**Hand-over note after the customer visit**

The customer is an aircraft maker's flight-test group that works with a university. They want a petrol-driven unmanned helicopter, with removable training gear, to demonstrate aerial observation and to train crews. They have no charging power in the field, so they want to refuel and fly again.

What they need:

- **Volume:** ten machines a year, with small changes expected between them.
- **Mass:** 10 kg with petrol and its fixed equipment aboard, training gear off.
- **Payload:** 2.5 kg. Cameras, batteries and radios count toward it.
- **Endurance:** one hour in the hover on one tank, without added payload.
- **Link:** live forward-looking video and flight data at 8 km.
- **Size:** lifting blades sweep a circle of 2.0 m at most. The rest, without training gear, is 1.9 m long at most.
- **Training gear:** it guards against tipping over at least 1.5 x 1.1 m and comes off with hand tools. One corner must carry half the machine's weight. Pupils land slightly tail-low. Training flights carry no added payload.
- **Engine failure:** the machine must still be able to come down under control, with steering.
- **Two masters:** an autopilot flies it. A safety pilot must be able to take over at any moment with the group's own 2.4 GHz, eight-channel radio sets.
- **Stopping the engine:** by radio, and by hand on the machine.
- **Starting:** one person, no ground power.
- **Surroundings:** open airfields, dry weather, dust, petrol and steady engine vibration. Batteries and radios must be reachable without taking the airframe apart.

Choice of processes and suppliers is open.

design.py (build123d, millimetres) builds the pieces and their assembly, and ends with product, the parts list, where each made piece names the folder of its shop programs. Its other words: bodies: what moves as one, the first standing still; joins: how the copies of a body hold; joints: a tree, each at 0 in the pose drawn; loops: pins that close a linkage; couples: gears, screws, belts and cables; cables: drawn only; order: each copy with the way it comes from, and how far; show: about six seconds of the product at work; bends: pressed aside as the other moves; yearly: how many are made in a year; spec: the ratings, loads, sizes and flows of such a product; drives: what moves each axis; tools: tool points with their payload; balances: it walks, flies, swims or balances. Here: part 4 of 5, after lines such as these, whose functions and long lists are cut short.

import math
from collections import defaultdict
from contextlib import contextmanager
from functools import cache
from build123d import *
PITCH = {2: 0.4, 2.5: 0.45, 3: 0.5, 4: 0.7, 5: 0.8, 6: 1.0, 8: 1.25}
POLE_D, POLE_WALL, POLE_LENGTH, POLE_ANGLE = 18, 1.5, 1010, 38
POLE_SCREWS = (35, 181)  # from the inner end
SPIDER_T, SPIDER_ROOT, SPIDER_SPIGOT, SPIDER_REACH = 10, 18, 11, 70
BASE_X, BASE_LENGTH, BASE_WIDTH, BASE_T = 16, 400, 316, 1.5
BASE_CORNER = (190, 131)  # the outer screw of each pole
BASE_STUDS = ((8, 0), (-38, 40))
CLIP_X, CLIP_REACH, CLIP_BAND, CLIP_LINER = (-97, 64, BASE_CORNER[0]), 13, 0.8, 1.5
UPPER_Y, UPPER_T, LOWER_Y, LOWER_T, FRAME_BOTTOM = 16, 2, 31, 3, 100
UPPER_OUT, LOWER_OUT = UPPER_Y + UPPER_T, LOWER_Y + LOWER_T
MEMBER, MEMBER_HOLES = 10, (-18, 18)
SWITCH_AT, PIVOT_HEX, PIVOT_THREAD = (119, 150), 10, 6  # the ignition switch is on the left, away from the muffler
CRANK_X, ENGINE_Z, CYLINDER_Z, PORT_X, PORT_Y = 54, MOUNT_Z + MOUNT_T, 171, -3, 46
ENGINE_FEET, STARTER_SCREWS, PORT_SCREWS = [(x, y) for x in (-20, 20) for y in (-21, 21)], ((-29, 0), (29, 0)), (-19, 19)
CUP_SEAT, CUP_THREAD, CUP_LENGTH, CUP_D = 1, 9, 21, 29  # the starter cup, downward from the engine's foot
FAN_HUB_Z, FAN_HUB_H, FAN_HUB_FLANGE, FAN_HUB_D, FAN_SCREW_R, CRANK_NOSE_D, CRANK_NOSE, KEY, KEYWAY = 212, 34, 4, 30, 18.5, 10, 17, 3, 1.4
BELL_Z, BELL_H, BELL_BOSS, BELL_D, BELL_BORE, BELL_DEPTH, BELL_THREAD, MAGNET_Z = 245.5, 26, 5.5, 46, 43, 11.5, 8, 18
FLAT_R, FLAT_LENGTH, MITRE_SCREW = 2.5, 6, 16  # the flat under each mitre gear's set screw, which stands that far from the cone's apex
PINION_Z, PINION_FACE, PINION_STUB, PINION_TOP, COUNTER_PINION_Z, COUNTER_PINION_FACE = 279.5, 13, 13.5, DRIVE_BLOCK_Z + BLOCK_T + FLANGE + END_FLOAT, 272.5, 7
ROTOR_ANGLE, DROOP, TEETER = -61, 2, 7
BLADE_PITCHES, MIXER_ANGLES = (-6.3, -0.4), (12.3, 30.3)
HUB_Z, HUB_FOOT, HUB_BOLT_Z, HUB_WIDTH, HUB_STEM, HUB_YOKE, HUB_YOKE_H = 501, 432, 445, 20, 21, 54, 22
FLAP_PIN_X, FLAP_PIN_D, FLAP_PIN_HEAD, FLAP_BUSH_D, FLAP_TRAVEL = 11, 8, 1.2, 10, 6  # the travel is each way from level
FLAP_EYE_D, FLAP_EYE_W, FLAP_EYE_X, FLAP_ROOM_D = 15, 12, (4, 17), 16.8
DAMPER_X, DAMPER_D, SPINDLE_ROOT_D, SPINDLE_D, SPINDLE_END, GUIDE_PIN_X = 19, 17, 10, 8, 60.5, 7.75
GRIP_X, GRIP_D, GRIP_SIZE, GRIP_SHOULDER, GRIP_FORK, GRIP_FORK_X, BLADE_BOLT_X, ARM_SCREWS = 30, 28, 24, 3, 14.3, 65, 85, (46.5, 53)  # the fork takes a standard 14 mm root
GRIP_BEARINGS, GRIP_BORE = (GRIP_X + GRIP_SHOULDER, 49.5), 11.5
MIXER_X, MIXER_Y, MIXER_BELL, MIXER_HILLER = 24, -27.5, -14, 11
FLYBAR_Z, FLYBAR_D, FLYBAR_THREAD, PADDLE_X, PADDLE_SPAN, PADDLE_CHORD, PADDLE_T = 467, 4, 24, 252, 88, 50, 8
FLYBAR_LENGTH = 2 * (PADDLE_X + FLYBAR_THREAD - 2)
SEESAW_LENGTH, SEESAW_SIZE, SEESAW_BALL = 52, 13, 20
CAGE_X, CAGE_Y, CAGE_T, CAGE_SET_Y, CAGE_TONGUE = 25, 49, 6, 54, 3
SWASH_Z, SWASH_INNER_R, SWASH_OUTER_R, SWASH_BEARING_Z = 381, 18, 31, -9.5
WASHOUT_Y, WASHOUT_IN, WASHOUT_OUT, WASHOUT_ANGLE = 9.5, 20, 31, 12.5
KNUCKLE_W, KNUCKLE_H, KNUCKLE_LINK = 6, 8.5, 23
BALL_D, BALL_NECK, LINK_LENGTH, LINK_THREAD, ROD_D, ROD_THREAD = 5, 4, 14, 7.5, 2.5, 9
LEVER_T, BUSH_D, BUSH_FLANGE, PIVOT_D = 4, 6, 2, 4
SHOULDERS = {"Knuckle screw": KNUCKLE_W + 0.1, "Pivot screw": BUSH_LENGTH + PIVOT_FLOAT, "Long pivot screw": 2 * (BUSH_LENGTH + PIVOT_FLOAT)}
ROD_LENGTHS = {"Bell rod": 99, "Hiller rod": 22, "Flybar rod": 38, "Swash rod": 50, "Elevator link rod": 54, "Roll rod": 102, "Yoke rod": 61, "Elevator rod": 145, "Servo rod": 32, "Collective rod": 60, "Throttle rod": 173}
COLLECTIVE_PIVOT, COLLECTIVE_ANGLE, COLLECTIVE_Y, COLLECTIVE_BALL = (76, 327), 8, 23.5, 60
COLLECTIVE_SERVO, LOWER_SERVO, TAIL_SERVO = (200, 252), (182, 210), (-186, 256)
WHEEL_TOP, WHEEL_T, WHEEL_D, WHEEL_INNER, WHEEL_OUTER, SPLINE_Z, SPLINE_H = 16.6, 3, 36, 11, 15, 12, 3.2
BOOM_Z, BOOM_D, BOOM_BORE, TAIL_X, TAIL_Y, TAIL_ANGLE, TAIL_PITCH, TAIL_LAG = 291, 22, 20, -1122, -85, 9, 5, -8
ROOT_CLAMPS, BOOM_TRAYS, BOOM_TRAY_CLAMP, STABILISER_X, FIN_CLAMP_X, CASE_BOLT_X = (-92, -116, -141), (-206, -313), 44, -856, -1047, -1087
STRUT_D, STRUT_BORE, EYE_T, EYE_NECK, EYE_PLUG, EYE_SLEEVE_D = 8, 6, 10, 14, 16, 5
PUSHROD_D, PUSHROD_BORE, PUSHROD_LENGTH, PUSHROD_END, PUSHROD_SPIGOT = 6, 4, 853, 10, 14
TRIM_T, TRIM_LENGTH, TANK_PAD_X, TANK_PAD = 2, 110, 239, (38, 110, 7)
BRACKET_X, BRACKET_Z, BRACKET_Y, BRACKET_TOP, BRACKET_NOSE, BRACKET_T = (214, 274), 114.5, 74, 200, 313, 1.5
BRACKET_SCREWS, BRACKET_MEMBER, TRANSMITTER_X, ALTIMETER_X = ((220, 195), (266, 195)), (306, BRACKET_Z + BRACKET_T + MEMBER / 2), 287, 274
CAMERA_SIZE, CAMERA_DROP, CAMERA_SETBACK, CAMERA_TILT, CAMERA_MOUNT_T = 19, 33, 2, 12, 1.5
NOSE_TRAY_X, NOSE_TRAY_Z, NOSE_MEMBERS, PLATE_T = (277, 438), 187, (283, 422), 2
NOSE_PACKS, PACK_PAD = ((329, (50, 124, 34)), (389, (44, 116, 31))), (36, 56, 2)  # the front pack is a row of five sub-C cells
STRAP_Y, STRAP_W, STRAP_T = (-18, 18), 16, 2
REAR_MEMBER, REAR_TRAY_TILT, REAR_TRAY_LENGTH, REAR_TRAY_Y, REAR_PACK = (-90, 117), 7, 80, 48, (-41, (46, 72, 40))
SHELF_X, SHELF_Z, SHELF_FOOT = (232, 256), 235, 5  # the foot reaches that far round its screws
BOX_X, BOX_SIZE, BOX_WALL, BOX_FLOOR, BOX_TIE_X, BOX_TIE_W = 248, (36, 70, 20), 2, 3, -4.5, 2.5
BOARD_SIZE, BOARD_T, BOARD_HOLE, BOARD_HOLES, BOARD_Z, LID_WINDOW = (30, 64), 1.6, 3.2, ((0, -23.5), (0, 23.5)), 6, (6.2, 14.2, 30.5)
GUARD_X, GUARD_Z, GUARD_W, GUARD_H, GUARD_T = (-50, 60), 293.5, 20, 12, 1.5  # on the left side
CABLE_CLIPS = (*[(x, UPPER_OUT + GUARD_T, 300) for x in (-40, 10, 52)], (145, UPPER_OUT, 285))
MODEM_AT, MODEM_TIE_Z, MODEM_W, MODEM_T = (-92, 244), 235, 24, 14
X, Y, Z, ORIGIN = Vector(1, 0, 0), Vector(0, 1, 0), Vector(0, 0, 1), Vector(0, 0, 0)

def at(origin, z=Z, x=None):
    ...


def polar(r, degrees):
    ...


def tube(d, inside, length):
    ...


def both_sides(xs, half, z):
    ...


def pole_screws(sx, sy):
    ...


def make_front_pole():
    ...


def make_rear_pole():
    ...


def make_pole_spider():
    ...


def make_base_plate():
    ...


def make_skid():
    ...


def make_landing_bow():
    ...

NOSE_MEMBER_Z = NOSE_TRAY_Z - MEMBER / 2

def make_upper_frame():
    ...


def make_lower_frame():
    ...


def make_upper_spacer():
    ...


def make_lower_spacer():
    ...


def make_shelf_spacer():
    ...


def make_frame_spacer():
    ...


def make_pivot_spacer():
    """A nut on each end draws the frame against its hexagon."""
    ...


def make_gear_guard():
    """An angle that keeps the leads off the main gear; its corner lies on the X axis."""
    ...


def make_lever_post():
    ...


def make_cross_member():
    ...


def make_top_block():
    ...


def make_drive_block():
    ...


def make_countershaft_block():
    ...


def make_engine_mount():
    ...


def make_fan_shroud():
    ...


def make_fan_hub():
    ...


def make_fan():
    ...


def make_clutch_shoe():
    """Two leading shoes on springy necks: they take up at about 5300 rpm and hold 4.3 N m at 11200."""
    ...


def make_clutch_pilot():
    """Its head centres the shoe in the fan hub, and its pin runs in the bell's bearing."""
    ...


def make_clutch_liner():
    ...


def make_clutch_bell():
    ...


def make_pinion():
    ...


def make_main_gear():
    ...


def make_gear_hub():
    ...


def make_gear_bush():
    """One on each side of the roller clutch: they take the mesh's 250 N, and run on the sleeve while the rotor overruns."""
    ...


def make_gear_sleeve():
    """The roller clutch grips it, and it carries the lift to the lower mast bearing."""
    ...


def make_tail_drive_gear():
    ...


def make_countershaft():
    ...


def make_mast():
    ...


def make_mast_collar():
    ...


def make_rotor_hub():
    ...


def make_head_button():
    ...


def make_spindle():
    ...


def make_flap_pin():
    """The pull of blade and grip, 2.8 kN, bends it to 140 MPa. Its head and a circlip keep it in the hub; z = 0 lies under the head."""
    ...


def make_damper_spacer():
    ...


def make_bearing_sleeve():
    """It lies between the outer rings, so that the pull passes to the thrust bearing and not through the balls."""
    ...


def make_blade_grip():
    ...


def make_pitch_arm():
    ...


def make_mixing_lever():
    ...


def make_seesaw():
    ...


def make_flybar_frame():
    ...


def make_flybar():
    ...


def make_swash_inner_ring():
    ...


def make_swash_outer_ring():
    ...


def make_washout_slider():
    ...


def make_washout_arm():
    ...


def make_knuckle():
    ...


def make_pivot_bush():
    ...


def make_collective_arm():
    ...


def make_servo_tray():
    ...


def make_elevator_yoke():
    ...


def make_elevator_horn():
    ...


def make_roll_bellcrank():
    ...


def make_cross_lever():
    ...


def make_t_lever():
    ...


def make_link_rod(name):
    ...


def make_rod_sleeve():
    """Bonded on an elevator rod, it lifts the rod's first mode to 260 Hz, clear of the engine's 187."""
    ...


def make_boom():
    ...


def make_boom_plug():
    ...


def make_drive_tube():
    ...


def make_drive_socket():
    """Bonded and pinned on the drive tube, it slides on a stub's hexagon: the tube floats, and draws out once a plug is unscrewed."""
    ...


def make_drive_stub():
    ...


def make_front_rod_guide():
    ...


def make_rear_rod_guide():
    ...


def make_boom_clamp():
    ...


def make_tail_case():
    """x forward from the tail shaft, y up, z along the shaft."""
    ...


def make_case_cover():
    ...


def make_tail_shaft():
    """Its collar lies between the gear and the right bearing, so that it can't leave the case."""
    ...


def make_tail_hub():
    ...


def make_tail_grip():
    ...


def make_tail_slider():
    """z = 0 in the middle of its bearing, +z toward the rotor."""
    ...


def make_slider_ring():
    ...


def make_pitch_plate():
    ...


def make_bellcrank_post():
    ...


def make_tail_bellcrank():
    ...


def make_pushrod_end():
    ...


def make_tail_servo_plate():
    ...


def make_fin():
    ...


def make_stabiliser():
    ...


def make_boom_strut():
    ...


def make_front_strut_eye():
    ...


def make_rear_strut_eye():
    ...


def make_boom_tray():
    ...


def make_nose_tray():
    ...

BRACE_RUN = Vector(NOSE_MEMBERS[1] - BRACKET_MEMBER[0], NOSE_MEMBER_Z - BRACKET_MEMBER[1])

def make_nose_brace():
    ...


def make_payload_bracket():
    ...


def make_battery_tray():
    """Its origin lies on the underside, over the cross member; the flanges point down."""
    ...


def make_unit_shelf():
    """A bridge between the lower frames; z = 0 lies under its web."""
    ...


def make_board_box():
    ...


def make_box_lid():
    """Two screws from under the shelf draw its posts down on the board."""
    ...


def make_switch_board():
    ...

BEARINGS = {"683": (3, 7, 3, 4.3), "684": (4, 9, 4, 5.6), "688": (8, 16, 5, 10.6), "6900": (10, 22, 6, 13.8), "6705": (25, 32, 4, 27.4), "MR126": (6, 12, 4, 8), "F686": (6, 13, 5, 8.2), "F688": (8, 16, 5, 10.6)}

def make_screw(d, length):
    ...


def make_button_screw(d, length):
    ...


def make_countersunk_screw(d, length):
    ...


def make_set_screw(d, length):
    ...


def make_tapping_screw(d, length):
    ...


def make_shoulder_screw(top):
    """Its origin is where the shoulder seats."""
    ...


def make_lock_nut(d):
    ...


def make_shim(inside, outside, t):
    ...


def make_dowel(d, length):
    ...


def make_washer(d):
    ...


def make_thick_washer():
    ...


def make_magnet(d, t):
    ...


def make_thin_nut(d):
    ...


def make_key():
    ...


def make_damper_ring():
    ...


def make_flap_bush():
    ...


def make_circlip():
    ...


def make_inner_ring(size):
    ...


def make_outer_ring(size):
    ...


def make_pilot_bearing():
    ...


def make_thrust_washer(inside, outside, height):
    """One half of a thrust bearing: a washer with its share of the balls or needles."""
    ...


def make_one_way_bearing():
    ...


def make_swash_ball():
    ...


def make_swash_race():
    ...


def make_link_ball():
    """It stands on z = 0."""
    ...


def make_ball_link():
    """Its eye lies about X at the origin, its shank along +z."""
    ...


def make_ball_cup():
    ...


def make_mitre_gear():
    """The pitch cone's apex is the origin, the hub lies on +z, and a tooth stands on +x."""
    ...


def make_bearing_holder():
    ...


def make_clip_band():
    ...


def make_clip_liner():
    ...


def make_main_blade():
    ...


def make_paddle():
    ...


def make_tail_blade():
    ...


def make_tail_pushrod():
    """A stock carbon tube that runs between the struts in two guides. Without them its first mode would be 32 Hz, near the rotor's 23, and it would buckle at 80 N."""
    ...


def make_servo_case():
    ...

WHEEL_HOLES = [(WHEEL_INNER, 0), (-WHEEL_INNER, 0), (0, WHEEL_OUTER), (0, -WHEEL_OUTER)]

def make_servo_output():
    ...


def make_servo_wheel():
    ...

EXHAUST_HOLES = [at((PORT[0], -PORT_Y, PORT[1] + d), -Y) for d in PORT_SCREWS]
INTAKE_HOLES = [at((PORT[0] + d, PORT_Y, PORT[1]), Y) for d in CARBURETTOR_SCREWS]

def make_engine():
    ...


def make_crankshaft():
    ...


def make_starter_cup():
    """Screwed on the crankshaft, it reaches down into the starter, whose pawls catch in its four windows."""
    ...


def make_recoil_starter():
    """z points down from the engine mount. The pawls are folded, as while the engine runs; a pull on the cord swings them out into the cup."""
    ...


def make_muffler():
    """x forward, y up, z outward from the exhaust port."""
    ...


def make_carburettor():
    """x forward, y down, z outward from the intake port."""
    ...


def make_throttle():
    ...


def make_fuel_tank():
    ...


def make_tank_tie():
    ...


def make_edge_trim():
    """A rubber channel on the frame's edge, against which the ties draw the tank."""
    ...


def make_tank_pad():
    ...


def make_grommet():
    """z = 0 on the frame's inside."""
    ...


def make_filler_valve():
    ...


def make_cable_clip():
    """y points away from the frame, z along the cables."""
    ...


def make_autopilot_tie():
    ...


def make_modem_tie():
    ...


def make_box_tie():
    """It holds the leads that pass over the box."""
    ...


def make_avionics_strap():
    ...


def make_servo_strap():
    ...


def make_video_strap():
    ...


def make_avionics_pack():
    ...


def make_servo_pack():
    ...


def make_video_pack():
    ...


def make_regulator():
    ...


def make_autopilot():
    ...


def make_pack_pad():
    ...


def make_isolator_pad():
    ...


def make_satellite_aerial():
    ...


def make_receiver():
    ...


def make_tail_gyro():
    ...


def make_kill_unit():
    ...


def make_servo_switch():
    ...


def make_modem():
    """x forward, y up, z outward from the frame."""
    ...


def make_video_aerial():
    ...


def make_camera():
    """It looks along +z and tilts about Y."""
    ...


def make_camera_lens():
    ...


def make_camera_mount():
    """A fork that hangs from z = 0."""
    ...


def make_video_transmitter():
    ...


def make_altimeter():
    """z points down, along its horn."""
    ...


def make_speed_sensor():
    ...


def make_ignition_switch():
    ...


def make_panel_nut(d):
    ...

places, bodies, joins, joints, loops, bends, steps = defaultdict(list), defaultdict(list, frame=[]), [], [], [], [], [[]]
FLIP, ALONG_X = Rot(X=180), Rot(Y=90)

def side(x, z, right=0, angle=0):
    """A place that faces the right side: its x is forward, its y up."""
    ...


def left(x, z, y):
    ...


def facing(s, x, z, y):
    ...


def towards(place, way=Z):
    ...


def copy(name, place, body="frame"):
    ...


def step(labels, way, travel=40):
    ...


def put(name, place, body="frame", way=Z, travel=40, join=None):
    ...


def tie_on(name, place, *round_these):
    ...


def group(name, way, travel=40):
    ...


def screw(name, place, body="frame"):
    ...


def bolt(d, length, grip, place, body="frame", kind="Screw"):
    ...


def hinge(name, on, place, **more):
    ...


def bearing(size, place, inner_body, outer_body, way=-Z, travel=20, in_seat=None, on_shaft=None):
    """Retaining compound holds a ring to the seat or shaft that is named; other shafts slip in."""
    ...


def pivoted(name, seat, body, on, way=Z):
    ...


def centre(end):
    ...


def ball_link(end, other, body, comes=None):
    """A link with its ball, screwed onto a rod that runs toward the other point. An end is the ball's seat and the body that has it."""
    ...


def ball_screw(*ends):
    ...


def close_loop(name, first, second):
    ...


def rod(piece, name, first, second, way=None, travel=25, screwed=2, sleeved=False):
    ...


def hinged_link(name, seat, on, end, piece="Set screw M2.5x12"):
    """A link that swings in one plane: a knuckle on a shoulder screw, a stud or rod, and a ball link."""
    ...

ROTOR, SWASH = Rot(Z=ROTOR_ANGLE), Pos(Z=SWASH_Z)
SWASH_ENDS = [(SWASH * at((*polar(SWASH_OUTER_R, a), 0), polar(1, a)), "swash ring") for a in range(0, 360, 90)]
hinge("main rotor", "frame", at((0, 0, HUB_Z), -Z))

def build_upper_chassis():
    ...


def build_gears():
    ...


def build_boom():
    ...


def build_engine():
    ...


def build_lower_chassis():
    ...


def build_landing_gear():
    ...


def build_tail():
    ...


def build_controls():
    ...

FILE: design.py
def build_head():
    halves = [ROTOR * Rot(Z=180 * k) for k in range(2)]
    joints.append({"name": "swash slide", "type": "slide", "on": "frame", "moves": "swash ball", "at": SWASH.position, "axis": Z})
    joints.append({"name": "swash tilt", "type": "ball", "on": "swash ball", "moves": "swash ring", "at": SWASH.position, "axis": Z})
    hinge("swash star", "swash ring", SWASH)
    with group("swashplate", Z, 100):
        inner_ring = put("Swash inner ring", ROTOR * SWASH, "swash star")
        step([race := copy("Swash race", SWASH, "swash star"), copy("Swash ball", SWASH, "swash ball")], Z, 15)
        joins.append([race, inner_ring, "glue"])
        _, outer = bearing("6705", SWASH * Pos(Z=SWASH_BEARING_Z), "swash star", "swash ring", on_shaft=inner_ring)
        put("Swash outer ring", SWASH, "swash ring", -Z, 20, (outer, "glue"))
    ball_screw(*SWASH_ENDS)

    star_end = lambda half, way: (half * SWASH * at(way * SWASH_INNER_R, way), "swash star")
    reach, rise = polar(WASHOUT_IN, WASHOUT_ANGLE)
    slider = Pos(Z=SWASH_Z + math.sqrt(KNUCKLE_LINK**2 - (SWASH_INNER_R + BALL_NECK - reach) ** 2) + rise)
    joints.append({"name": "washout slide", "type": "slide", "on": "main rotor", "moves": "washout slider", "at": slider.position, "axis": Z})
    arms = []
    with group("washout", Z, 90):
        put("Washout slider", ROTOR * slider, "washout slider")
        for k, half in enumerate(halves):
            face = pivoted("Washout arm", half * slider * at((0, WASHOUT_Y, 0), Y, X) * Rot(Z=WASHOUT_ANGLE), body := f"washout arm {k + 1}", "washout slider")
            hinged_link(f"radius link {k + 1}", face * at((WASHOUT_IN, 0, KNUCKLE_W / 2 + 0.05 - WASHOUT_Y - BUSH_FLANGE - LEVER_T), -Z), body, star_end(half, X))
            arms.append((face * at((-WASHOUT_OUT, 0, -LEVER_T), -Z), body))
    ball_screw(*[star_end(half, X) for half in halves])

    seesaw, hub_place = ROTOR * Pos(Z=FLYBAR_Z) * Rot(X=TEETER), ROTOR * Pos(Z=HUB_Z)
    grips = [half * Pos(FLAP_PIN_X, 0, HUB_Z) * Rot(Y=DROOP) * Pos(X=-FLAP_PIN_X) * Rot(X=-pitch) for half, pitch in zip(halves, BLADE_PITCHES)]
    mixers = [grip * at((MIXER_X, MIXER_Y, 0), -X, Y) * Rot(Z=-angle) for grip, angle in zip(grips, MIXER_ANGLES)]
    mixer_end = lambda k, x: (mixers[k] * Pos(x, 0, BUSH_FLANGE + LEVER_T), f"mixer {k + 1}")
    hinge("flybar teeter", "main rotor", seesaw * ALONG_X, range=[-15 - TEETER, 15 - TEETER], holds_by="load")
    hinge("flybar feather", "flybar teeter", seesaw * Rot(X=-90))
    with group("head", Z, 70):
        hub = put("Rotor hub", hub_place, "main rotor")
        for k, (half, grip) in enumerate(zip(halves, grips)):
            flap = f"flap {k + 1}"
            spindle, pin = grip * Rot(X=BLADE_PITCHES[k]) * ALONG_X, half * at((FLAP_PIN_X, -HUB_WIDTH / 2, HUB_Z), -Y, -X)
            with group(flap, towards(spindle), 30):
                eye = put("Spindle", spindle, flap)
                put("Flap bush", spindle * at((0, -FLAP_EYE_W / 2, FLAP_PIN_X), Y), flap, travel=15, join=(eye, "press"))
            put("Flap pin", pin, "main rotor", travel=25, join=(hub, "press"))
            put("Circlip 8", pin * Pos(Z=-HUB_WIDTH - 0.9) * Rot(Z=90), "main rotor", -Z, 5, (f"Flap pin-{k + 1}", "snap"))
            damper = put("Damper ring", half * Pos(DAMPER_X, 0, HUB_Z) * ALONG_X, "main rotor", travel=45, join=(hub, "press"))
            put("Damper spacer", spindle * Pos(Z=HUB_YOKE / 2 + 0.1), flap)
            hinge(flap, "main rotor", pin, range=[DROOP - FLAP_TRAVEL, DROOP + FLAP_TRAVEL], holds_by=[damper, eye])
            bends.append([damper, eye])
        with group("seesaw", towards(seesaw, Y), 50):
            seat = put("Seesaw", seesaw, "flybar teeter")
            for s in (-1, 1):
                bearing("684", seesaw * at((0, s * (SEESAW_LENGTH / 2 - 4), 0), s * Y), "flybar feather", "flybar teeter", Z, in_seat=seat)
        for s in (-1, 1):
            pivot = seesaw * at((s * SEESAW_SIZE / 2, 0, 0), s * X)
            put("Shim 3x4.3x1", pivot, "flybar teeter", travel=15)
            bearing("683", pivot * Pos(Z=1), "flybar teeter", "main rotor", Z, in_seat=hub)
            put("Shim 3x4.3x0.5", pivot * Pos(Z=4), "flybar teeter", travel=5)
            screw("Button screw M3x8", pivot * Pos(Z=4.5), "flybar teeter")
            put("Shim 4x5.5x0.5", seesaw * at((0, s * SEESAW_LENGTH / 2, 0), s * Y), "flybar feather")
        for k in range(2):
            rod("Hiller rod", f"hiller link {k + 1}", (seesaw * Rot(Z=180 * k) * at((SEESAW_SIZE / 2, -SEESAW_BALL, 0), X), "flybar teeter"), mixer_end(k, MIXER_HILLER), towards(halves[k], X), screwed=1)
        put("Flybar frame", seesaw, "flybar feather", -Z, 60)
        put("Flybar", seesaw * at((0, -FLYBAR_LENGTH / 2, 0), Y), "flybar feather", travel=FLYBAR_LENGTH / 2 + 60)
        for k in range(2):
            screw("Set screw M3x4", seesaw * Rot(Z=180 * k) * at((6, CAGE_SET_Y, 0), X), "flybar feather")
            paddle = seesaw * Rot(Z=90 + 180 * k) * Pos(X=PADDLE_X)
            put("Thin nut M4", paddle * at(ORIGIN, -X), "flybar feather", -Z, 30)  # locks the paddle's pitch
            put("Paddle", paddle, "flybar feather", X, 30)
        for k, (half, grip) in enumerate(zip(halves, grips)):
            body, flap, axis = f"blade {k + 1}", f"flap {k + 1}", grip * ALONG_X
            put("Dowel 2x30", half * at((GUIDE_PIN_X, 0, HUB_FOOT + 7), -Z), "main rotor", travel=10, join=(hub, "glue"))
            with group(body, towards(axis), 40):
                seat = put("Blade grip", grip, body)
                bearing("688", axis * Pos(Z=GRIP_BEARINGS[0]), flap, body, Z, 70, in_seat=seat)
                put("Bearing sleeve", axis * Pos(Z=GRIP_BEARINGS[0] + 5), body, travel=70)
                bearing("688", axis * Pos(Z=GRIP_BEARINGS[1]), flap, body, Z, 70, in_seat=seat)
                put("Shim 12x16x0.5", axis * Pos(Z=GRIP_BEARINGS[1] + 5), body, travel=70)  # on the outer ring only
                step([copy("Needle thrust bearing housing washer", axis * Pos(Z=SPINDLE_END - 5.5), body), copy("Needle thrust bearing shaft washer", axis * Pos(Z=SPINDLE_END - 2), flap)], towards(axis), 70)
                put("Pitch arm", grip, body, -Y, 20)
                for x in ARM_SCREWS:
                    screw("Screw M3x8", grip * at((x, -GRIP_SIZE / 2 - 4.5, 0), -Y), body)
            put("Shim 5x14x1.5", axis * Pos(Z=SPINDLE_END), flap)
            screw("Screw M5x12", axis * Pos(Z=SPINDLE_END + 1.5), flap)
            hinge(body, flap, axis)
    bolt(4, 30, HUB_WIDTH, ROTOR * at((0, HUB_WIDTH / 2, HUB_BOLT_Z), Y), "main rotor", "Rotor bolt")
    for k, half in enumerate(halves):
        body, low, high = f"bell rod {k + 1}", star_end(half, -Y), mixer_end(k, MIXER_BELL)  # its rod goes down through the flybar frame
        a, b = centre(low), centre(high)
        ball_link(low, b, body, towards(low[0]))
        ball_screw(low)
        put("Bell rod", at((a + b) / 2, b - a) * Pos(Z=-ROD_LENGTHS["Bell rod"] / 2), body, travel=130)
        ball_link(high, a, body)
        close_loop(body, low, high)
        pivoted("Mixing lever", mixers[k], f"mixer {k + 1}", f"blade {k + 1}", -Y)
        ball_screw(high, mixer_end(k, MIXER_HILLER))
        rod("Flybar rod", f"flybar rod {k + 1}", arms[k], (seesaw * Rot(Z=180 * k) * at((-CAGE_X, 0, 0), -X), "flybar feather"), towards(half, -X))
    put("Head button", hub_place * Pos(Z=HUB_YOKE_H / 2), "main rotor")
    screw("Countersunk screw M3x16", hub_place * Pos(Z=HUB_YOKE_H / 2 + 10), "main rotor")
    for k, grip in enumerate(grips):
        root, body = grip * Pos(X=BLADE_BOLT_X), f"blade {k + 1}"
        put("Main blade", root, body, X)
        bolt(5, 35, GRIP_SIZE, root * Pos(Z=GRIP_SIZE / 2), body, "Rotor bolt")


def build_avionics():
    box = Pos(BOX_X, 0, SHELF_Z)
    with group("shelf", X, 70):
        put("Unit shelf", Pos(Z=SHELF_Z - BRACKET_T))
        case = put("Board box", box)
        put("Switch board", box * Pos(Z=BOARD_Z))
        lid = put("Box lid", box * Pos(Z=BOX_SIZE[2]))
        for p in BOARD_HOLES:
            screw("Tapping screw 2.9x16", box * at((*p, -BRACKET_T), -Z))
        for p in BRACKET_SCREWS:
            put("Shelf spacer", side(*p), way=-Y, travel=20)
    tie_on("Box tie", box * at((BOX_TIE_X, 0, 0), X, Y), case, lid)

    floor = BRACKET_Z + BRACKET_T
    with group("payload bracket", -Z, 100):
        bracket = put("Payload bracket", Pos(Z=BRACKET_Z))
        put("Tank pad", Pos(TANK_PAD_X, 0, floor), join=(bracket, "glue"))
        put("Video transmitter", Pos(TRANSMITTER_X, 0, floor))
        put("Cross member", Pos(BRACKET_MEMBER[0], 0, BRACKET_MEMBER[1]))
        mount = Pos(BRACKET_MEMBER[0], 0, BRACKET_Z)
        camera = mount * Pos(-CAMERA_SETBACK, 0, -CAMERA_DROP) * Rot(Y=90 + CAMERA_TILT)
        with group("camera", -Z):
            put("Camera mount", mount)
            put("Camera", camera)
            put("Camera lens", camera * Pos(Z=CAMERA_SIZE / 2), travel=8)
            for place in both_sides([0], CAMERA_SIZE / 2 + CAMERA_MOUNT_T, 0):
                screw("Screw M2x4", camera * place)
        for y in MEMBER_HOLES:
            screw("Button screw M3x8", at((TRANSMITTER_X, y, BRACKET_Z), -Z))
            screw("Button screw M3x10", mount * at((0, y, -CAMERA_MOUNT_T), -Z))
        put("Altimeter", at((ALTIMETER_X, 0, BRACKET_Z), -Z, X), join=(bracket, "glue"))
    for s in (-1, 1):
        for p in BRACKET_SCREWS:
            step([copy("Spacer M3x40", facing(s, *p, LOWER_OUT))], X, 80)
            screw("Screw M3x55", facing(s, *p, BRACKET_Y + BRACKET_T))
    with group("nose tray", Z, 30):
        tray = put("Nose tray", Pos(Z=NOSE_TRAY_Z))
        put("Cross member", Pos(NOSE_MEMBERS[1], 0, NOSE_MEMBER_Z), way=-Z)
    deck = NOSE_TRAY_Z + PLATE_T
    for x in NOSE_MEMBERS:
        for y in MEMBER_HOLES:
            screw("Screw M3x8", Pos(x, y, deck))
    for s in (-1, 1):
        put("Nose brace", side(*BRACKET_MEMBER, LOWER_Y if s < 0 else -LOWER_Y - PLATE_T, math.degrees(math.atan2(BRACE_RUN.Y, BRACE_RUN.X))), way=-s * Z)
        for p in (BRACKET_MEMBER, (NOSE_MEMBERS[1], NOSE_MEMBER_Z)):
            screw("Screw M3x8", facing(s, *p, LOWER_Y + PLATE_T))
    rear = Pos(REAR_MEMBER[0], 0, REAR_MEMBER[1]) * Rot(Y=REAR_TRAY_TILT) * Pos(Z=MEMBER / 2)
    step([rear_tray := copy("Battery tray", rear)], [towards(rear, -X) * 18, Z * 25, -Y * 150])
    for y in MEMBER_HOLES:
        screw("Button screw M3x8", rear * Pos(0, y, BRACKET_T))
    for name, place, on in (("Avionics", Pos(NOSE_PACKS[0][0], 0, deck), tray), ("Servo", Pos(NOSE_PACKS[1][0], 0, deck), tray), ("Video", rear * Pos(REAR_PACK[0], 0, BRACKET_T), rear_tray)):
        put("Pack pad", place, way=-Y, travel=120, join=(on, "glue"))
        place *= Pos(Z=PACK_PAD[2])
        pack = put(f"{name} pack", place, way=-Y, travel=140)
        if name == "Avionics":
            put("Regulator", place * Pos(Z=NOSE_PACKS[0][1][2]), join=(pack, "glue"))  # on hook-and-loop tape
        if name == "Servo":
            put("Servo switch", place * Pos(Z=NOSE_PACKS[1][1][2]), join=(pack, "glue"))  # on hook-and-loop tape, so that it moves to each spare pack
        for y in STRAP_Y:
            tie_on(f"{name} strap", place * side(0, 0, y), pack, on)

    top, trays = BOOM_Z + UPPER_Y + PLATE_T, ("Boom tray-1", "Boom tray-2")
    pad = put("Isolator pad", Pos(BOOM_TRAYS[0], 0, top), join=(trays[0], "glue"))
    pilot = put("Autopilot", Pos(BOOM_TRAYS[0], 0, top + 6), join=(pad, "glue"))
    for x in (-31, 31):
        tie_on("Autopilot tie", at((BOOM_TRAYS[0] + x, 0, top), X, Y), pilot, trays[0])
    put("Satellite aerial", Pos(BOOM_TRAYS[1] - 18, 0, top), join=(trays[1], "glue"))
    put("Receiver", Pos(BOOM_TRAYS[1] + 24, 0, top), join=(trays[1], "glue"))
    put("Tail gyro", left(*MODEM_AT, LOWER_OUT), join=("Lower frame-1", "glue"))
    for p in CABLE_CLIPS:
        put("Cable clip", at(p, X, -Z), way=Y, travel=25, join=("Gear guard-1" if p[0] < GUARD_X[1] else "Upper frame-1", "glue"))
    modem = put("Modem", side(*MODEM_AT, LOWER_OUT))
    tie_on("Modem tie", at((MODEM_AT[0], -LOWER_OUT, MODEM_TIE_Z), -Z, X), modem, "Lower frame-2")
    put("Video aerial", side(TAIL_SERVO[0] - 11, TAIL_SERVO[1] - 19, -UPPER_OUT - PLATE_T - 5, -55), way=-Z, join=("Tail servo plate-1", "glue"))


def build_training_cross():
    base, clip_top = Pos(BASE_X, 0, POLE_D), BASE_T + 2 * CLIP_BAND + 0.02
    with group("training cross", -Z):
        put("Base plate", base)
        for p in BASE_STUDS:
            bolt(5, 25, BASE_T, base * at((*p, 0), -Z))
        corners = [pole_screws(sx, sy) for sx in (-1, 1) for sy in (-1, 1)]
        with group("poles", -Z):
            put("Pole spider", base * Pos(Z=-(POLE_D + SPIDER_T) / 2))
            for screws in corners:
                inner, outer = (Vector(*p, -POLE_D / 2) for p in screws)
                put("Front pole" if outer.X > 0 else "Rear pole", base * at(inner, outer - inner, Z) * Pos(Z=-POLE_SCREWS[0]), travel=SPIDER_REACH + 10)
        for inner, outer in corners:
            screw("Button screw M4x16", base * Pos(*inner, BASE_T))
            if outer[0] < 0:
                screw("Tapping screw 4.2x9.5", base * Pos(*outer, BASE_T))
    for s in (-1, 1):
        for x in CLIP_X:
            put("Tapping screw 4.2x9.5", base * Pos(x, s * BASE_CORNER[1], clip_top), travel=30)


for build in (build_upper_chassis, build_gears, build_boom, build_engine, build_lower_chassis, build_landing_gear, build_tail, build_controls, build_head, build_avionics, build_training_cross):
    build()


def copies(name, piece):
    return [place * piece for place in places[name]]


if __name__ == "__main__":
    assembly = Compound(children=[
        *copies("Upper frame", make_upper_frame()),  # Upper frame
        *copies("Top block", make_top_block()),  # Top block
        *copies("Drive block", make_drive_block()),  # Drive block
        *copies("Upper spacer", make_upper_spacer()),  # Upper spacer
        *copies("Pivot spacer", make_pivot_spacer()),  # Pivot spacer
        *copies("Gear guard", make_gear_guard()),  # Gear guard
        *copies("Elevator yoke", make_elevator_yoke()),  # Elevator yoke
        *copies("Knuckle", make_knuckle()),  # Knuckle
        *copies("Elevator link rod", make_link_rod("Elevator link rod")),  # Elevator link rod
        *copies("Lever post", make_lever_post()),  # Lever post
        *copies("Mast", make_mast()),  # Mast
        *copies("Mast collar", make_mast_collar()),  # Mast collar
        *copies("Gear sleeve", make_gear_sleeve()),  # Gear sleeve
        *copies("Gear hub", make_gear_hub()),  # Gear hub
        *copies("Gear bush", make_gear_bush()),  # Gear bush
        *copies("Main gear", make_main_gear()),  # Main gear
        *copies("Tail drive gear", make_tail_drive_gear()),  # Tail drive gear
        *copies("Countershaft", make_countershaft()),  # Countershaft
        *copies("Countershaft block", make_countershaft_block()),  # Countershaft block
        *copies("Clutch bell", make_clutch_bell()),  # Clutch bell
        *copies("Pinion", make_pinion()),  # Pinion
        *copies("Clutch liner", make_clutch_liner()),  # Clutch liner
        *copies("Boom clamp", make_boom_clamp()),  # Boom clamp
        *copies("Boom", make_boom()),  # Boom
        *copies("Drive tube", make_drive_tube()),  # Drive tube
        *copies("Drive socket", make_drive_socket()),  # Drive socket
        *copies("Drive stub", make_drive_stub()),  # Drive stub
        *copies("Boom plug", make_boom_plug()),  # Boom plug
        *copies("Boom tray", make_boom_tray()),  # Boom tray
        *copies("Tail servo plate", make_tail_servo_plate()),  # Tail servo plate
        *copies("Fan hub", make_fan_hub()),  # Fan hub
        *copies("Fan", make_fan()),  # Fan
        *copies("Clutch shoe", make_clutch_shoe()),  # Clutch shoe
        *copies("Clutch pilot", make_clutch_pilot()),  # Clutch pilot
        *copies("Fan shroud", make_fan_shroud()),  # Fan shroud
        *copies("Engine mount", make_engine_mount()),  # Engine mount
        *copies("Frame spacer", make_frame_spacer()),  # Frame spacer
        *copies("Lower frame", make_lower_frame()),  # Lower frame
        *copies("Lower spacer", make_lower_spacer()),  # Lower spacer
        *copies("Cross member", make_cross_member()),  # Cross member
        *copies("Throttle rod", make_link_rod("Throttle rod")),  # Throttle rod
        *copies("Skid", make_skid()),  # Skid
        *copies("Landing bow", make_landing_bow()),  # Landing bow
        *copies("Tail case", make_tail_case()),  # Tail case
        *copies("Tail shaft", make_tail_shaft()),  # Tail shaft
        *copies("Case cover", make_case_cover()),  # Case cover
        *copies("Fin", make_fin()),  # Fin
        *copies("Bellcrank post", make_bellcrank_post()),  # Bellcrank post
        *copies("Tail slider", make_tail_slider()),  # Tail slider
        *copies("Slider ring", make_slider_ring()),  # Slider ring
        *copies("Pitch plate", make_pitch_plate()),  # Pitch plate
        *copies("Tail hub", make_tail_hub()),  # Tail hub
        *copies("Tail grip", make_tail_grip()),  # Tail grip
        *copies("Tail bellcrank", make_tail_bellcrank()),  # Tail bellcrank
        *copies("Pivot bush", make_pivot_bush()),  # Pivot bush
        *copies("Stabiliser", make_stabiliser()),  # Stabiliser
        *copies("Boom strut", make_boom_strut()),  # Boom strut
        *copies("Front strut eye", make_front_strut_eye()),  # Front strut eye
        *copies("Rear strut eye", make_rear_strut_eye()),  # Rear strut eye
        *copies("Front rod guide", make_front_rod_guide()),  # Front rod guide
        *copies("Rear rod guide", make_rear_rod_guide()),  # Rear rod guide
        *copies("Pushrod end", make_pushrod_end()),  # Pushrod end
        *copies("Elevator horn", make_elevator_horn()),  # Elevator horn
        *copies("Collective arm", make_collective_arm()),  # Collective arm
        *copies("Servo tray", make_servo_tray()),  # Servo tray
        *copies("Roll bellcrank", make_roll_bellcrank()),  # Roll bellcrank
        *copies("Roll rod", make_link_rod("Roll rod")),  # Roll rod
        *copies("Cross lever", make_cross_lever()),  # Cross lever
        *copies("Yoke rod", make_link_rod("Yoke rod")),  # Yoke rod
        *copies("Swash rod", make_link_rod("Swash rod")),  # Swash rod
        *copies("T lever", make_t_lever()),  # T lever
        *copies("Servo rod", make_link_rod("Servo rod")),  # Servo rod
        *copies("Collective rod", make_link_rod("Collective rod")),  # Collective rod
        *copies("Elevator rod", make_link_rod("Elevator rod")),  # Elevator rod
        *copies("Rod sleeve", make_rod_sleeve()),  # Rod sleeve
        *copies("Swash inner ring", make_swash_inner_ring()),  # Swash inner ring
        *copies("Swash outer ring", make_swash_outer_ring()),  # Swash outer ring
        *copies("Washout slider", make_washout_slider()),  # Washout slider
        *copies("Washout arm", make_washout_arm()),  # Washout arm
        *copies("Rotor hub", make_rotor_hub()),  # Rotor hub
        *copies("Seesaw", make_seesaw()),  # Seesaw
        *copies("Hiller rod", make_link_rod("Hiller rod")),  # Hiller rod
        *copies("Flybar frame", make_flybar_frame()),  # Flybar frame
        *copies("Flybar", make_flybar()),  # Flybar
        *copies("Spindle", make_spindle()),  # Spindle
        *copies("Flap pin", make_flap_pin()),  # Flap pin
        *copies("Damper spacer", make_damper_spacer()),  # Damper spacer
        *copies("Blade grip", make_blade_grip()),  # Blade grip
        *copies("Bearing sleeve", make_bearing_sleeve()),  # Bearing sleeve
        *copies("Pitch arm", make_pitch_arm()),  # Pitch arm
        *copies("Bell rod", make_link_rod("Bell rod")),  # Bell rod
        *copies("Mixing lever", make_mixing_lever()),  # Mixing lever
        *copies("Flybar rod", make_link_rod("Flybar rod")),  # Flybar rod
        *copies("Head button", make_head_button()),  # Head button
        *copies("Unit shelf", make_unit_shelf()),  # Unit shelf
        *copies("Shelf spacer", make_shelf_spacer()),  # Shelf spacer
        *copies("Board box", make_board_box()),  # Board box
        *copies("Switch board", make_switch_board()),  # Switch board
        *copies("Box lid", make_box_lid()),  # Box lid
        *copies("Payload bracket", make_payload_bracket()),  # Payload bracket
        *copies("Nose tray", make_nose_tray()),  # Nose tray
        *copies("Nose brace", make_nose_brace()),  # Nose brace
        *copies("Battery tray", make_battery_tray()),  # Battery tray
        *copies("Base plate", make_base_plate()),  # Base plate
        *copies("Pole spider", make_pole_spider()),  # Pole spider
        *copies("Front pole", make_front_pole()),  # Front pole
        *copies("Rear pole", make_rear_pole()),  # Rear pole
        *copies("Altimeter", make_altimeter()),  # Altimeter
        *copies("Autopilot", make_autopilot()),  # Autopilot
        *copies("Autopilot tie", make_autopilot_tie()),  # Autopilot tie
        *copies("Avionics pack", make_avionics_pack()),  # Avionics pack
        *copies("Avionics strap", make_avionics_strap()),  # Avionics strap
        *copies("Ball cup", make_ball_cup()),  # Ball cup
        *copies("Ball link", make_ball_link()),  # Ball link
        *copies("Bearing 683 inner ring", make_inner_ring("683")),  # Bearing 683 inner ring
        *copies("Bearing 683 outer ring", make_outer_ring("683")),  # Bearing 683 outer ring
        *copies("Bearing 684 inner ring", make_inner_ring("684")),  # Bearing 684 inner ring
        *copies("Bearing 684 outer ring", make_outer_ring("684")),  # Bearing 684 outer ring
        *copies("Bearing 686", make_pilot_bearing()),  # Bearing 686
        *copies("Bearing 688 inner ring", make_inner_ring("688")),  # Bearing 688 inner ring
        *copies("Bearing 688 outer ring", make_outer_ring("688")),  # Bearing 688 outer ring
        *copies("Bearing 6705 inner ring", make_inner_ring("6705")),  # Bearing 6705 inner ring
        *copies("Bearing 6705 outer ring", make_outer_ring("6705")),  # Bearing 6705 outer ring
        *copies("Bearing 6900 inner ring", make_inner_ring("6900")),  # Bearing 6900 inner ring
        *copies("Bearing 6900 outer ring", make_outer_ring("6900")),  # Bearing 6900 outer ring
        *copies("Bearing F686 inner ring", make_inner_ring("F686")),  # Bearing F686 inner ring
        *copies("Bearing F686 outer ring", make_outer_ring("F686")),  # Bearing F686 outer ring
        *copies("Bearing F688 inner ring", make_inner_ring("F688")),  # Bearing F688 inner ring
        *copies("Bearing F688 outer ring", make_outer_ring("F688")),  # Bearing F688 outer ring
        *copies("Bearing MR126 inner ring", make_inner_ring("MR126")),  # Bearing MR126 inner ring
        *copies("Bearing MR126 outer ring", make_outer_ring("MR126")),  # Bearing MR126 outer ring
        *copies("Bearing holder", make_bearing_holder()),  # Bearing holder
        *copies("Box tie", make_box_tie()),  # Box tie
        *copies("Button screw M3x6", make_button_screw(3, 6)),  # Button screw M3x6
        *copies("Button screw M3x8", make_button_screw(3, 8)),  # Button screw M3x8
        *copies("Button screw M3x10", make_button_screw(3, 10)),  # Button screw M3x10
        *copies("Button screw M4x12", make_button_screw(4, 12)),  # Button screw M4x12
        *copies("Button screw M4x16", make_button_screw(4, 16)),  # Button screw M4x16
        *copies("Cable clip", make_cable_clip()),  # Cable clip
        *copies("Camera", make_camera()),  # Camera
        *copies("Camera lens", make_camera_lens()),  # Camera lens
        *copies("Camera mount", make_camera_mount()),  # Camera mount
        *copies("Carburettor", make_carburettor()),  # Carburettor
        *copies("Circlip 8", make_circlip()),  # Circlip 8
        *copies("Clip band", make_clip_band()),  # Clip band
        *copies("Clip liner", make_clip_liner()),  # Clip liner
        *copies("Collective servo case", make_servo_case()),  # Collective servo case
        *copies("Collective servo output", make_servo_output()),  # Collective servo output
        *copies("Countersunk screw M3x16", make_countersunk_screw(3, 16)),  # Countersunk screw M3x16
        *copies("Crankshaft", make_crankshaft()),  # Crankshaft
        *copies("Damper ring", make_damper_ring()),  # Damper ring
        *copies("Dowel 2x10", make_dowel(2, 10)),  # Dowel 2x10
        *copies("Dowel 2x14", make_dowel(2, 14)),  # Dowel 2x14
        *copies("Dowel 2x30", make_dowel(2, 30)),  # Dowel 2x30
        *copies("Dowel 4x16", make_dowel(4, 16)),  # Dowel 4x16
        *copies("Edge trim", make_edge_trim()),  # Edge trim
        *copies("Engine", make_engine()),  # Engine
        *copies("Filler valve", make_filler_valve()),  # Filler valve
        *copies("Flap bush", make_flap_bush()),  # Flap bush
        *copies("Fuel tank", make_fuel_tank()),  # Fuel tank
        *copies("Grommet", make_grommet()),  # Grommet
        *copies("Ignition switch", make_ignition_switch()),  # Ignition switch
        *copies("Isolator pad", make_isolator_pad()),  # Isolator pad
        *copies("Key", make_key()),  # Key
        *copies("Kill unit", make_kill_unit()),  # Kill unit
        *copies("Link ball", make_link_ball()),  # Link ball
        *copies("Lock nut M3", make_lock_nut(3)),  # Lock nut M3
        *copies("Lock nut M4", make_lock_nut(4)),  # Lock nut M4
        *copies("Lock nut M5", make_lock_nut(5)),  # Lock nut M5
        *copies("Magnet 4x2", make_magnet(4, 2)),  # Magnet 4x2
        *copies("Main blade", make_main_blade()),  # Main blade
        *copies("Mitre gear", make_mitre_gear()),  # Mitre gear
        *copies("Modem", make_modem()),  # Modem
        *copies("Modem tie", make_modem_tie()),  # Modem tie
        *copies("Muffler", make_muffler()),  # Muffler
        *copies("Needle thrust bearing housing washer", make_thrust_washer(8, 16, 3.5)),  # Needle thrust bearing housing washer
        *copies("Needle thrust bearing shaft washer", make_thrust_washer(8, 16, 2)),  # Needle thrust bearing shaft washer
        *copies("One-way bearing", make_one_way_bearing()),  # One-way bearing
        *copies("Pack pad", make_pack_pad()),  # Pack pad
        *copies("Paddle", make_paddle()),  # Paddle
        *copies("Receiver", make_receiver()),  # Receiver
        *copies("Recoil starter", make_recoil_starter()),  # Recoil starter
        *copies("Regulator", make_regulator()),  # Regulator
        *copies("Rotor bolt M3x20", make_screw(3, 20)),  # Rotor bolt M3x20
        *copies("Rotor bolt M4x30", make_screw(4, 30)),  # Rotor bolt M4x30
        *copies("Rotor bolt M5x35", make_screw(5, 35)),  # Rotor bolt M5x35
        *copies("Satellite aerial", make_satellite_aerial()),  # Satellite aerial
        *copies("Screw M2x4", make_screw(2, 4)),  # Screw M2x4
        *copies("Screw M2x8", make_screw(2, 8)),  # Screw M2x8
        *copies("Screw M2x10", make_screw(2, 10)),  # Screw M2x10
        *copies("Screw M3x8", make_screw(3, 8)),  # Screw M3x8
        *copies("Screw M3x10", make_screw(3, 10)),  # Screw M3x10
        *copies("Screw M3x12", make_screw(3, 12)),  # Screw M3x12
        *copies("Screw M3x20", make_screw(3, 20)),  # Screw M3x20
        *copies("Screw M3x25", make_screw(3, 25)),  # Screw M3x25
        *copies("Screw M3x40", make_screw(3, 40)),  # Screw M3x40
        *copies("Screw M3x45", make_screw(3, 45)),  # Screw M3x45
        *copies("Screw M3x50", make_screw(3, 50)),  # Screw M3x50
        *copies("Screw M3x55", make_screw(3, 55)),  # Screw M3x55
        *copies("Screw M4x8", make_screw(4, 8)),  # Screw M4x8
        *copies("Screw M4x12", make_screw(4, 12)),  # Screw M4x12
        *copies("Screw M5x12", make_screw(5, 12)),  # Screw M5x12
        *copies("Screw M5x16", make_screw(5, 16)),  # Screw M5x16
        *copies("Screw M5x20", make_screw(5, 20)),  # Screw M5x20
        *copies("Screw M5x25", make_screw(5, 25)),  # Screw M5x25
        *copies("Screw M5x45", make_screw(5, 45)),  # Screw M5x45
        *copies("Screw M6x12", make_screw(6, 12)),  # Screw M6x12
        *copies("Servo case", make_servo_case()),  # Servo case
        *copies("Servo output", make_servo_output()),  # Servo output
        *copies("Servo pack", make_servo_pack()),  # Servo pack
        *copies("Servo strap", make_servo_strap()),  # Servo strap
        *copies("Servo switch", make_servo_switch()),  # Servo switch
        *copies("Servo wheel", make_servo_wheel()),  # Servo wheel
        *copies("Set screw M2.5x12", make_set_screw(2.5, 12)),  # Set screw M2.5x12
        *copies("Set screw M3x4", make_set_screw(3, 4)),  # Set screw M3x4
        *copies("Set screw M3x6", make_set_screw(3, 6)),  # Set screw M3x6
        *copies("Set screw M4x5", make_set_screw(4, 5)),  # Set screw M4x5
        *copies("Shim 3x4.3x0.5", make_shim(3, 4.3, 0.5)),  # Shim 3x4.3x0.5
        *copies("Shim 3x4.3x1", make_shim(3, 4.3, 1)),  # Shim 3x4.3x1
        *copies("Shim 3x11x1", make_shim(3, 11, 1)),  # Shim 3x11x1
        *copies("Shim 4x5.5x0.5", make_shim(4, 5.5, 0.5)),  # Shim 4x5.5x0.5
        *copies("Shim 5x14x1.5", make_shim(5, 14, 1.5)),  # Shim 5x14x1.5
        *copies("Shim 9x12x0.5", make_shim(9, 12, 0.5)),  # Shim 9x12x0.5
        *copies("Shim 12x16x0.5", make_shim(12, 16, 0.5)),  # Shim 12x16x0.5
        *copies("Shim 14x20x0.5", make_shim(14, 20, 0.5)),  # Shim 14x20x0.5
        *copies("Knuckle screw", make_shoulder_screw(SHOULDERS["Knuckle screw"])),  # Knuckle screw
        *copies("Pivot screw", make_shoulder_screw(SHOULDERS["Pivot screw"])),  # Pivot screw
        *copies("Long pivot screw", make_shoulder_screw(SHOULDERS["Long pivot screw"])),  # Long pivot screw
        *copies("Slider ball", make_link_ball()),  # Slider ball
        *copies("Spacer M3x10", tube(EYE_SLEEVE_D, 3.2, EYE_T)),  # Spacer M3x10
        *copies("Spacer M3x40", tube(6, 3.2, 40)),  # Spacer M3x40
        *copies("Speed sensor", make_speed_sensor()),  # Speed sensor
        *copies("Starter cup", make_starter_cup()),  # Starter cup
        *copies("Swash ball", make_swash_ball()),  # Swash ball
        *copies("Swash race", make_swash_race()),  # Swash race
        *copies("Switch nut", make_panel_nut(6)),  # Switch nut
        *copies("Tail blade", make_tail_blade()),  # Tail blade
        *copies("Tail gyro", make_tail_gyro()),  # Tail gyro
        *copies("Tail pushrod", make_tail_pushrod()),  # Tail pushrod
        *copies("Tank pad", make_tank_pad()),  # Tank pad

        *copies("Tank tie", make_tank_tie()),  # Tank tie
        *copies("Tapping screw 2.9x9.5", make_tapping_screw(2.9, 9.5)),  # Tapping screw 2.9x9.5
        *copies("Tapping screw 2.9x16", make_tapping_screw(2.9, 16)),  # Tapping screw 2.9x16
        *copies("Tapping screw 4.2x9.5", make_tapping_screw(4.2, 9.5)),  # Tapping screw 4.2x9.5
        *copies("Thick washer", make_thick_washer()),  # Thick washer
        *copies("Thin nut M4", make_thin_nut(4)),  # Thin nut M4
        *copies("Thin nut M6", make_thin_nut(6)),  # Thin nut M6
        *copies("Throttle", make_throttle()),  # Throttle
        *copies("Thrust bearing F6-12M housing washer", make_thrust_washer(6, 12, 2.25)),  # Thrust bearing F6-12M housing washer
        *copies("Thrust bearing F6-12M shaft washer", make_thrust_washer(6, 12, 2.25)),  # Thrust bearing F6-12M shaft washer
        *copies("Valve nut", make_panel_nut(8)),  # Valve nut
        *copies("Video aerial", make_video_aerial()),  # Video aerial
        *copies("Video pack", make_video_pack()),  # Video pack
        *copies("Video strap", make_video_strap()),  # Video strap
        *copies("Video transmitter", make_video_transmitter()),  # Video transmitter
        *copies("Washer M3", make_washer(3)),  # Washer M3
        *copies("Washer M4", make_washer(4)),  # Washer M4
    ])

YELLOW, BLACK, SILVER, NYLON = "#c6c163 paint", "#1c1c1e anodised", "aluminium", "#202124 plastic"
PLATE, SHEET, TOUGH, STEEL, ACETAL = "aluminium 6061-T6", "aluminium 5052-H32", "aluminium 7075-T6", "alloy steel 42CrMo4", "acetal (POM)"
MADE = {
    (PLATE, YELLOW): ["Upper frame", "Lower frame", "Boom", "Boom clamp", "Boom strut", "Fin", "Stabiliser", "Nose tray"],
    (PLATE, BLACK): ["Top block", "Drive block", "Countershaft block", "Engine mount", "Gear hub", "Mast collar", "Pitch arm", "Mixing lever", "Swash outer ring", "Washout slider", "Washout arm", "Collective arm",
                     "Servo tray", "Elevator yoke", "Elevator horn", "Roll bellcrank", "Cross lever", "T lever", "Slider ring", "Pitch plate", "Bellcrank post", "Tail bellcrank", "Pushrod end", "Tail servo plate", "Clutch bell"],
    (PLATE, SILVER): ["Upper spacer", "Lower spacer", "Shelf spacer", "Frame spacer", "Gear guard", "Rod sleeve", "Lever post", "Cross member", "Fan hub", "Head button", "Bearing sleeve", "Seesaw", "Flybar frame", "Swash inner ring", "Boom plug",
                      "Drive tube", "Tail case", "Case cover", "Boom tray", "Nose brace"],
    (PLATE, "#b9bec6 paint"): ["Front pole", "Rear pole"],
    ("aluminium 6061-T4", BLACK): ["Skid"],
    (SHEET, "#7d8779 paint"): ["Payload bracket"],
    (SHEET, SILVER): ["Battery tray"],
    (SHEET, "#d0cc7c paint"): ["Unit shelf"],
    (TOUGH, BLACK): ["Rotor hub", "Blade grip"],
    (TOUGH, SILVER): ["Tail grip", "Pole spider"],
    ("free-cutting steel 11SMnPb30", "blackened steel"): ["Pivot spacer"],
    ("galvanised steel DX51D", "zinc steel"): ["Base plate"],
    (STEEL, "steel"): ["Mast", "Spindle", "Countershaft", "Drive stub", "Drive socket", "Tail shaft", "Clutch shoe", "Clutch pilot", "Flap pin"],
    (STEEL, "blackened steel"): ["Tail hub", "Pinion"],
    ("stainless steel 304", "stainless steel"): ["Flybar", *ROD_LENGTHS],
    ("phosphor bronze", "bronze"): ["Pivot bush", "Tail slider", "Gear bush"],
    ("case-hardening steel 16MnCr5", "steel"): ["Gear sleeve"],
    (ACETAL, NYLON): ["Main gear", "Tail drive gear", "Knuckle", "Damper spacer"],
    ("phenolic laminate", "brown plastic"): ["Clutch liner"],
    ("PA12", NYLON): ["Fan", "Fan shroud", "Front strut eye", "Rear strut eye", "Front rod guide", "Rear rod guide"],
    ("PA12", "#434a56 plastic"): ["Board box", "Box lid"],
    ("PA12", "#34373d plastic"): ["Landing bow"],
    ("FR4", "green plastic"): ["Switch board"],
}
STANDARD = {"Screw": "ISO4762", "Button screw": "ISO7380", "Countersunk screw": "ISO10642", "Set screw": "ISO4026", "Tapping screw": "TAPPING", "Lock nut": "ISO10511", "Washer": "ISO7089", "Dowel": "ISO2338", "Magnet": "MAGNET", "Thin nut": "ISO4035"}


def thread(d, place, depth, male=False, pitch=None):
    return {"male": male, "d": d, "pitch": pitch or PITCH[d], "from": place.position, "to": (place * Pos(Z=-depth)).position}


def ring_grams(inside, outside, width):
    return round(math.pi / 4 * (outside**2 - inside**2) * width * 0.00785, 2)


def unit(name, material, finish, grams, *threads, **more):
    return {"bought": name, "material": material, "finish": finish, "grams": grams, **({"threads": list(threads)} if threads else {}), **more}


ENGINE = "two-stroke petrol helicopter engine 26 cc, 1.7 kW at 11200 rpm, with magneto"
CARBURETTOR, SERVO, LINK = "diaphragm carburettor 13 mm with insulator, gasket and air filter", "digital helicopter servo, standard size, metal gears, 1.2 N m, 0.08 s per 60 degrees, 6 V", "ball link M2.5 with 5 mm ball"
CUP, CLIP, SPHERICAL = "linkage ball 5 mm in a press-in cup", "P-clip 10 mm, band 12 wide, rubber-lined steel, M5", "swashplate spherical bearing for a 10 mm mast, 22 x 12, PTFE-lined sliding bore, tilts 18 degrees"
STRONG_SERVO, NEEDLES = "digital helicopter servo, standard size, metal gears, 2.4 N m, 0.17 s per 60 degrees, 6 V", "needle thrust bearing 8 x 16 x 3.5 with a 2 mm washer, 8 kN static"
pieces = {name: {"folder": name.lower().replace(" ", "_"), "material": material, "finish": finish} for (material, finish), names in MADE.items() for name in names}
pieces["Pinion"]["threads"] = [thread(BELL_THREAD, Pos(Z=BELL_Z + BELL_H + BELL_BOSS - PINION_Z - 2.5), PINION_STUB - 2.5, True)]
pieces["Clutch bell"]["threads"] = [thread(BELL_THREAD, Pos(Z=BELL_H + BELL_BOSS), 9 + BELL_BOSS)]
for name, length in ROD_LENGTHS.items():
    pieces[name]["threads"] = [thread(ROD_D, place, ROD_THREAD, True) for place in (Pos(Z=length), FLIP)]
pieces["Flybar"]["threads"] = [thread(FLYBAR_D, place, FLYBAR_THREAD + 2, True) for place in (Pos(Z=FLYBAR_LENGTH), FLIP)]
pieces["Pivot spacer"]["threads"] = [thread(PIVOT_THREAD, at((0, 0, s * (COLLECTIVE_Y - BUSH_FLANGE)), s * Z), 4, True) for s in (-1, 1)]
pieces["Knuckle"]["threads"] = [thread(ROD_D, at((0, KNUCKLE_H, 0), Y), 6.5)]
pieces |= {name: {"bought": f"{STANDARD[kind]} {size}"} for name in places for kind, _, size in [name.rpartition(" ")] if kind in STANDARD}
pieces |= {name: unit(f"shim ring {name[5:].replace('x', ' x ')}, steel", "steel", "steel", ring_grams(*map(float, name[5:].split("x")))) for name in places if name.startswith("Shim")}
for size, (inside, outside, width, split_d) in BEARINGS.items():
    for ring, grams in (("inner", ring_grams(inside, split_d, width)), ("outer", 0.7 * ring_grams(split_d, outside, width))):
        listed = size[0] == "6" and size != "6705"
        pieces[f"Bearing {size} {ring} ring"] = {"bought": f"BEARING {size}"} if listed else unit(f"ball bearing {size}ZZ, {inside} x {outside} x {width}", "bearing steel", "steel", round(grams, 1))
for half, grams in (("housing", 3), ("shaft", 2.3)):
    pieces[f"Needle thrust bearing {half} washer"] = unit(NEEDLES, "bearing steel", "steel", grams)
    pieces[f"Thrust bearing F6-12M {half} washer"] = unit("thrust ball bearing F6-12M, 1.6 kN static", "bearing steel", "steel", 1.1)
for d, length, shank, grams in ((3, 20, 14, 1.5), (4, 30, 19, 3.7), (5, 35, 23, 6.8)):  # no thread lies in a shear plane
    pieces[f"Rotor bolt M{d}x{length}"] = unit(f"shanked rotor bolt M{d} x {length}, plain for {shank}, class 12.9", "steel", "blackened steel", grams, thread(d, Pos(Z=-shank), length - shank, True))
pieces |= {
    **{name: unit(f"lever pivot screw, shoulder 4 x {length:g}, short M3 thread", "steel", "blackened steel", round(1 + length / 10, 1), thread(3, Pos(), 4, True)) for name, length in SHOULDERS.items()},
    "Main blade": unit("carbon-fibre main blade for an 1800 mm model helicopter rotor, chord 80, root 14 bushed for M5, nose-weighted, one of a balanced pair", "carbon fibre", "#eef0f5 paint", 245),
    "Tail blade": unit("carbon-fibre tail blade 105 mm, root 5 bushed for M3, one of a balanced pair", "carbon fibre", "#ff4a12 paint", 8),
    "Paddle": unit("moulded flybar paddle for a 4 mm flybar, M4, nose-weighted, one of a balanced pair", "PA6-GF30", "#6b7078 plastic", 35, thread(FLYBAR_D, at(ORIGIN, -X), FLYBAR_THREAD)),
    "Tail pushrod": unit(f"pultruded carbon-fibre tube 6 x 4, cut to {PUSHROD_LENGTH}", "carbon fibre", NYLON, 21),
    "Bearing 686": {"bought": "BEARING 686"},
    "Thick washer": unit("hardened thick washer M6, 6.4 x 12.5 x 3", "steel", "blackened steel", 2.1),
    "Flap bush": unit("PTFE-lined wrapped bush 8 x 10 x 12, ISO 3547", "bronze", "bronze", 2.4),
    "Circlip 8": unit("retaining ring for an 8 mm shaft, DIN 471", "spring steel", "blackened steel", 0.15),
    "Key": unit("parallel key 3 x 3 x 12, DIN 6885", "steel", "steel", 0.8),
    "Spacer M3x40": unit("aluminium round spacer M3 x 40, plain, outside 6", "aluminium", SILVER, 2.2),
    "Spacer M3x10": unit("steel round spacer M3 x 10, plain, outside 5", "steel", "zinc steel", 0.9),
    "Damper ring": unit("rotor head damper 10 x 17 x 8, rubber NBR, 70 Shore", "rubber", "black rubber", 1.5),
    "One-way bearing": unit("drawn cup one-way roller clutch HF1416, 14 x 20 x 16, 17 N m", "bearing steel", "steel", 13),
    "Swash ball": unit(SPHERICAL, "bearing steel", "chrome", 8),
    "Swash race": unit(SPHERICAL, "bearing steel", "steel", 8),
    "Ball link": unit(LINK, "PA6", NYLON, 0.3, thread(ROD_D, Pos(Z=LINK_LENGTH), LINK_THREAD)),
    "Link ball": unit(LINK, "stainless steel", "chrome", 0.4),
    "Slider ball": unit(CUP, "stainless steel", "chrome", 0.4),
    "Ball cup": unit(CUP, "acetal", NYLON, 0.07),
    "Mitre gear": unit("mitre gear module 1, 20 teeth, bore 6, hardened steel", "steel", "blackened steel", 17, thread(4, at((0, 8, MITRE_SCREW), Y), 5)),
    "Bearing holder": unit("rubber bearing holder for a torque tube, 16 x 20", "rubber", "black rubber", 2, flexible=True),
    "Clip band": unit(CLIP, "zinc steel", "zinc steel", 5.4),
    "Clip liner": unit(CLIP, "rubber", "#2f6fc4 plastic", 1.1, flexible=True),
    "Servo case": unit(SERVO, "PA6-GF30", NYLON, 54),
    "Servo output": unit(SERVO, "steel", "steel", 1.2, thread(3, Pos(Z=SPLINE_Z + SPLINE_H), 6)),
    "Collective servo case": unit(STRONG_SERVO, "PA6-GF30", NYLON, 62),
    "Collective servo output": unit(STRONG_SERVO, "steel", "steel", 1.2, thread(3, Pos(Z=SPLINE_Z + SPLINE_H), 6)),
    "Servo wheel": unit("aluminium servo wheel 36 mm, 25-tooth spline", "aluminium", BLACK, 8, *[thread(2, Pos(*p, WHEEL_TOP), WHEEL_T) for p in WHEEL_HOLES]),
    "Engine": unit(ENGINE, "aluminium", "#77797c paint", 1290, *[thread(5, p, 13) for p in (*EXHAUST_HOLES, *INTAKE_HOLES, *[at((*p, 0), -Z) for p in ENGINE_FEET])]),
    "Crankshaft": unit(ENGINE, "steel", "steel", 120, thread(6, Pos(Z=FAN_HUB_Z - ENGINE_Z + CRANK_NOSE), 13), thread(8, Pos(Z=-CUP_SEAT), CUP_THREAD, True)),
    "Starter cup": unit("starter cup of a recoil starter, four windows, M8", "steel", "zinc steel", 27, thread(8, Pos(Z=CUP_THREAD), CUP_THREAD)),
    "Recoil starter": unit("recoil starter with two pawls for a 26 cc engine", "PA6-GF30", NYLON, 120),
    "Muffler": unit("box muffler for a 26 cc engine, with gasket", "steel", "#2b2c30 paint", 260),
    "Carburettor": unit(CARBURETTOR, "aluminium", SILVER, 100),
    "Throttle": unit(CARBURETTOR, "brass", "brass", 8, thread(2, Pos(WHEEL_OUTER, 0, LEVER_T), LEVER_T)),
    "Fuel tank": unit("petrol tank 1 l with stopper, vent, filler and weighted filter pickup", "HDPE", "#a5834f plastic", 105),
    "Filler valve": unit("self-closing petrol filler valve for a panel, M8 x 0.75", "brass", "chrome", 8, thread(8, Pos(Z=9), 8.5, True, 0.75)),
    "Valve nut": unit("thin nut of a panel valve, M8 x 0.75", "brass", "chrome", 1.2, thread(8, Pos(Z=2), 2, pitch=0.75)),
    "Edge trim": unit("edge trim for 3 mm sheet, rubber NBR, 110 long", "rubber", "black rubber", 2),
    "Grommet": unit("rubber grommet, bore 5.5, for an 8 mm hole in 3 mm sheet, NBR", "rubber", "#d9a916 plastic", 0.3, flexible=True),
    "Tank pad": unit("self-adhesive fuel-proof foam 38 x 110 x 7", "foam", NYLON, 4),
    **{name: unit(f"cable tie {size}, nylon", "PA6", "white plastic", 2, flexible=True) for name, size in (("Tank tie", "6 x 450"), ("Autopilot tie", "3.6 x 200"), ("Box tie", "2.5 x 250"), ("Modem tie", "7 x 200 with a round head"))},
    **{f"{name} strap": unit("hook-and-loop battery strap 16 x 250", "fabric", finish, 4, flexible=True) for name, finish in (("Avionics", "#f4552a plastic"), ("Servo", "#f4552a plastic"), ("Video", "#a9a9ad plastic"))},
    "Avionics pack": unit("lithium polymer battery 11.1 V 5400 mAh with protection and thermistor", "lithium polymer", NYLON, 435),
    "Servo pack": unit("nickel metal hydride battery 6 V 4500 mAh, sub-C cells, with fuse 30 A", "nickel cells", NYLON, 355),
    "Video pack": unit("lithium polymer battery 11.1 V 3300 mAh with protection and thermistor", "lithium polymer", NYLON, 270),
    "Servo switch": unit("heavy-duty receiver switch with charging socket, 6 V 25 A", "ABS", NYLON, 22),
    "Tail gyro": unit("heading-hold tail gyro 6 V", "ABS", NYLON, 27),
    "Kill unit": unit("opto-isolated magneto kill unit, 6 V input, 600 V contact, closed without a signal", "ABS", NYLON, 14),
    "Regulator": unit("step-down regulator 11.1 V to 5 V, 3 A, with switch and fuse", "aluminium", BLACK, 35),
    "Autopilot": unit("helicopter autopilot with inertial unit, compass, barometer and governor, 5 V 3 W", "aluminium", "#26282c paint", 170),
    "Cable clip": unit("self-adhesive cable clip, nylon, for a bundle of 12 x 8", "PA6", NYLON, 0.6),
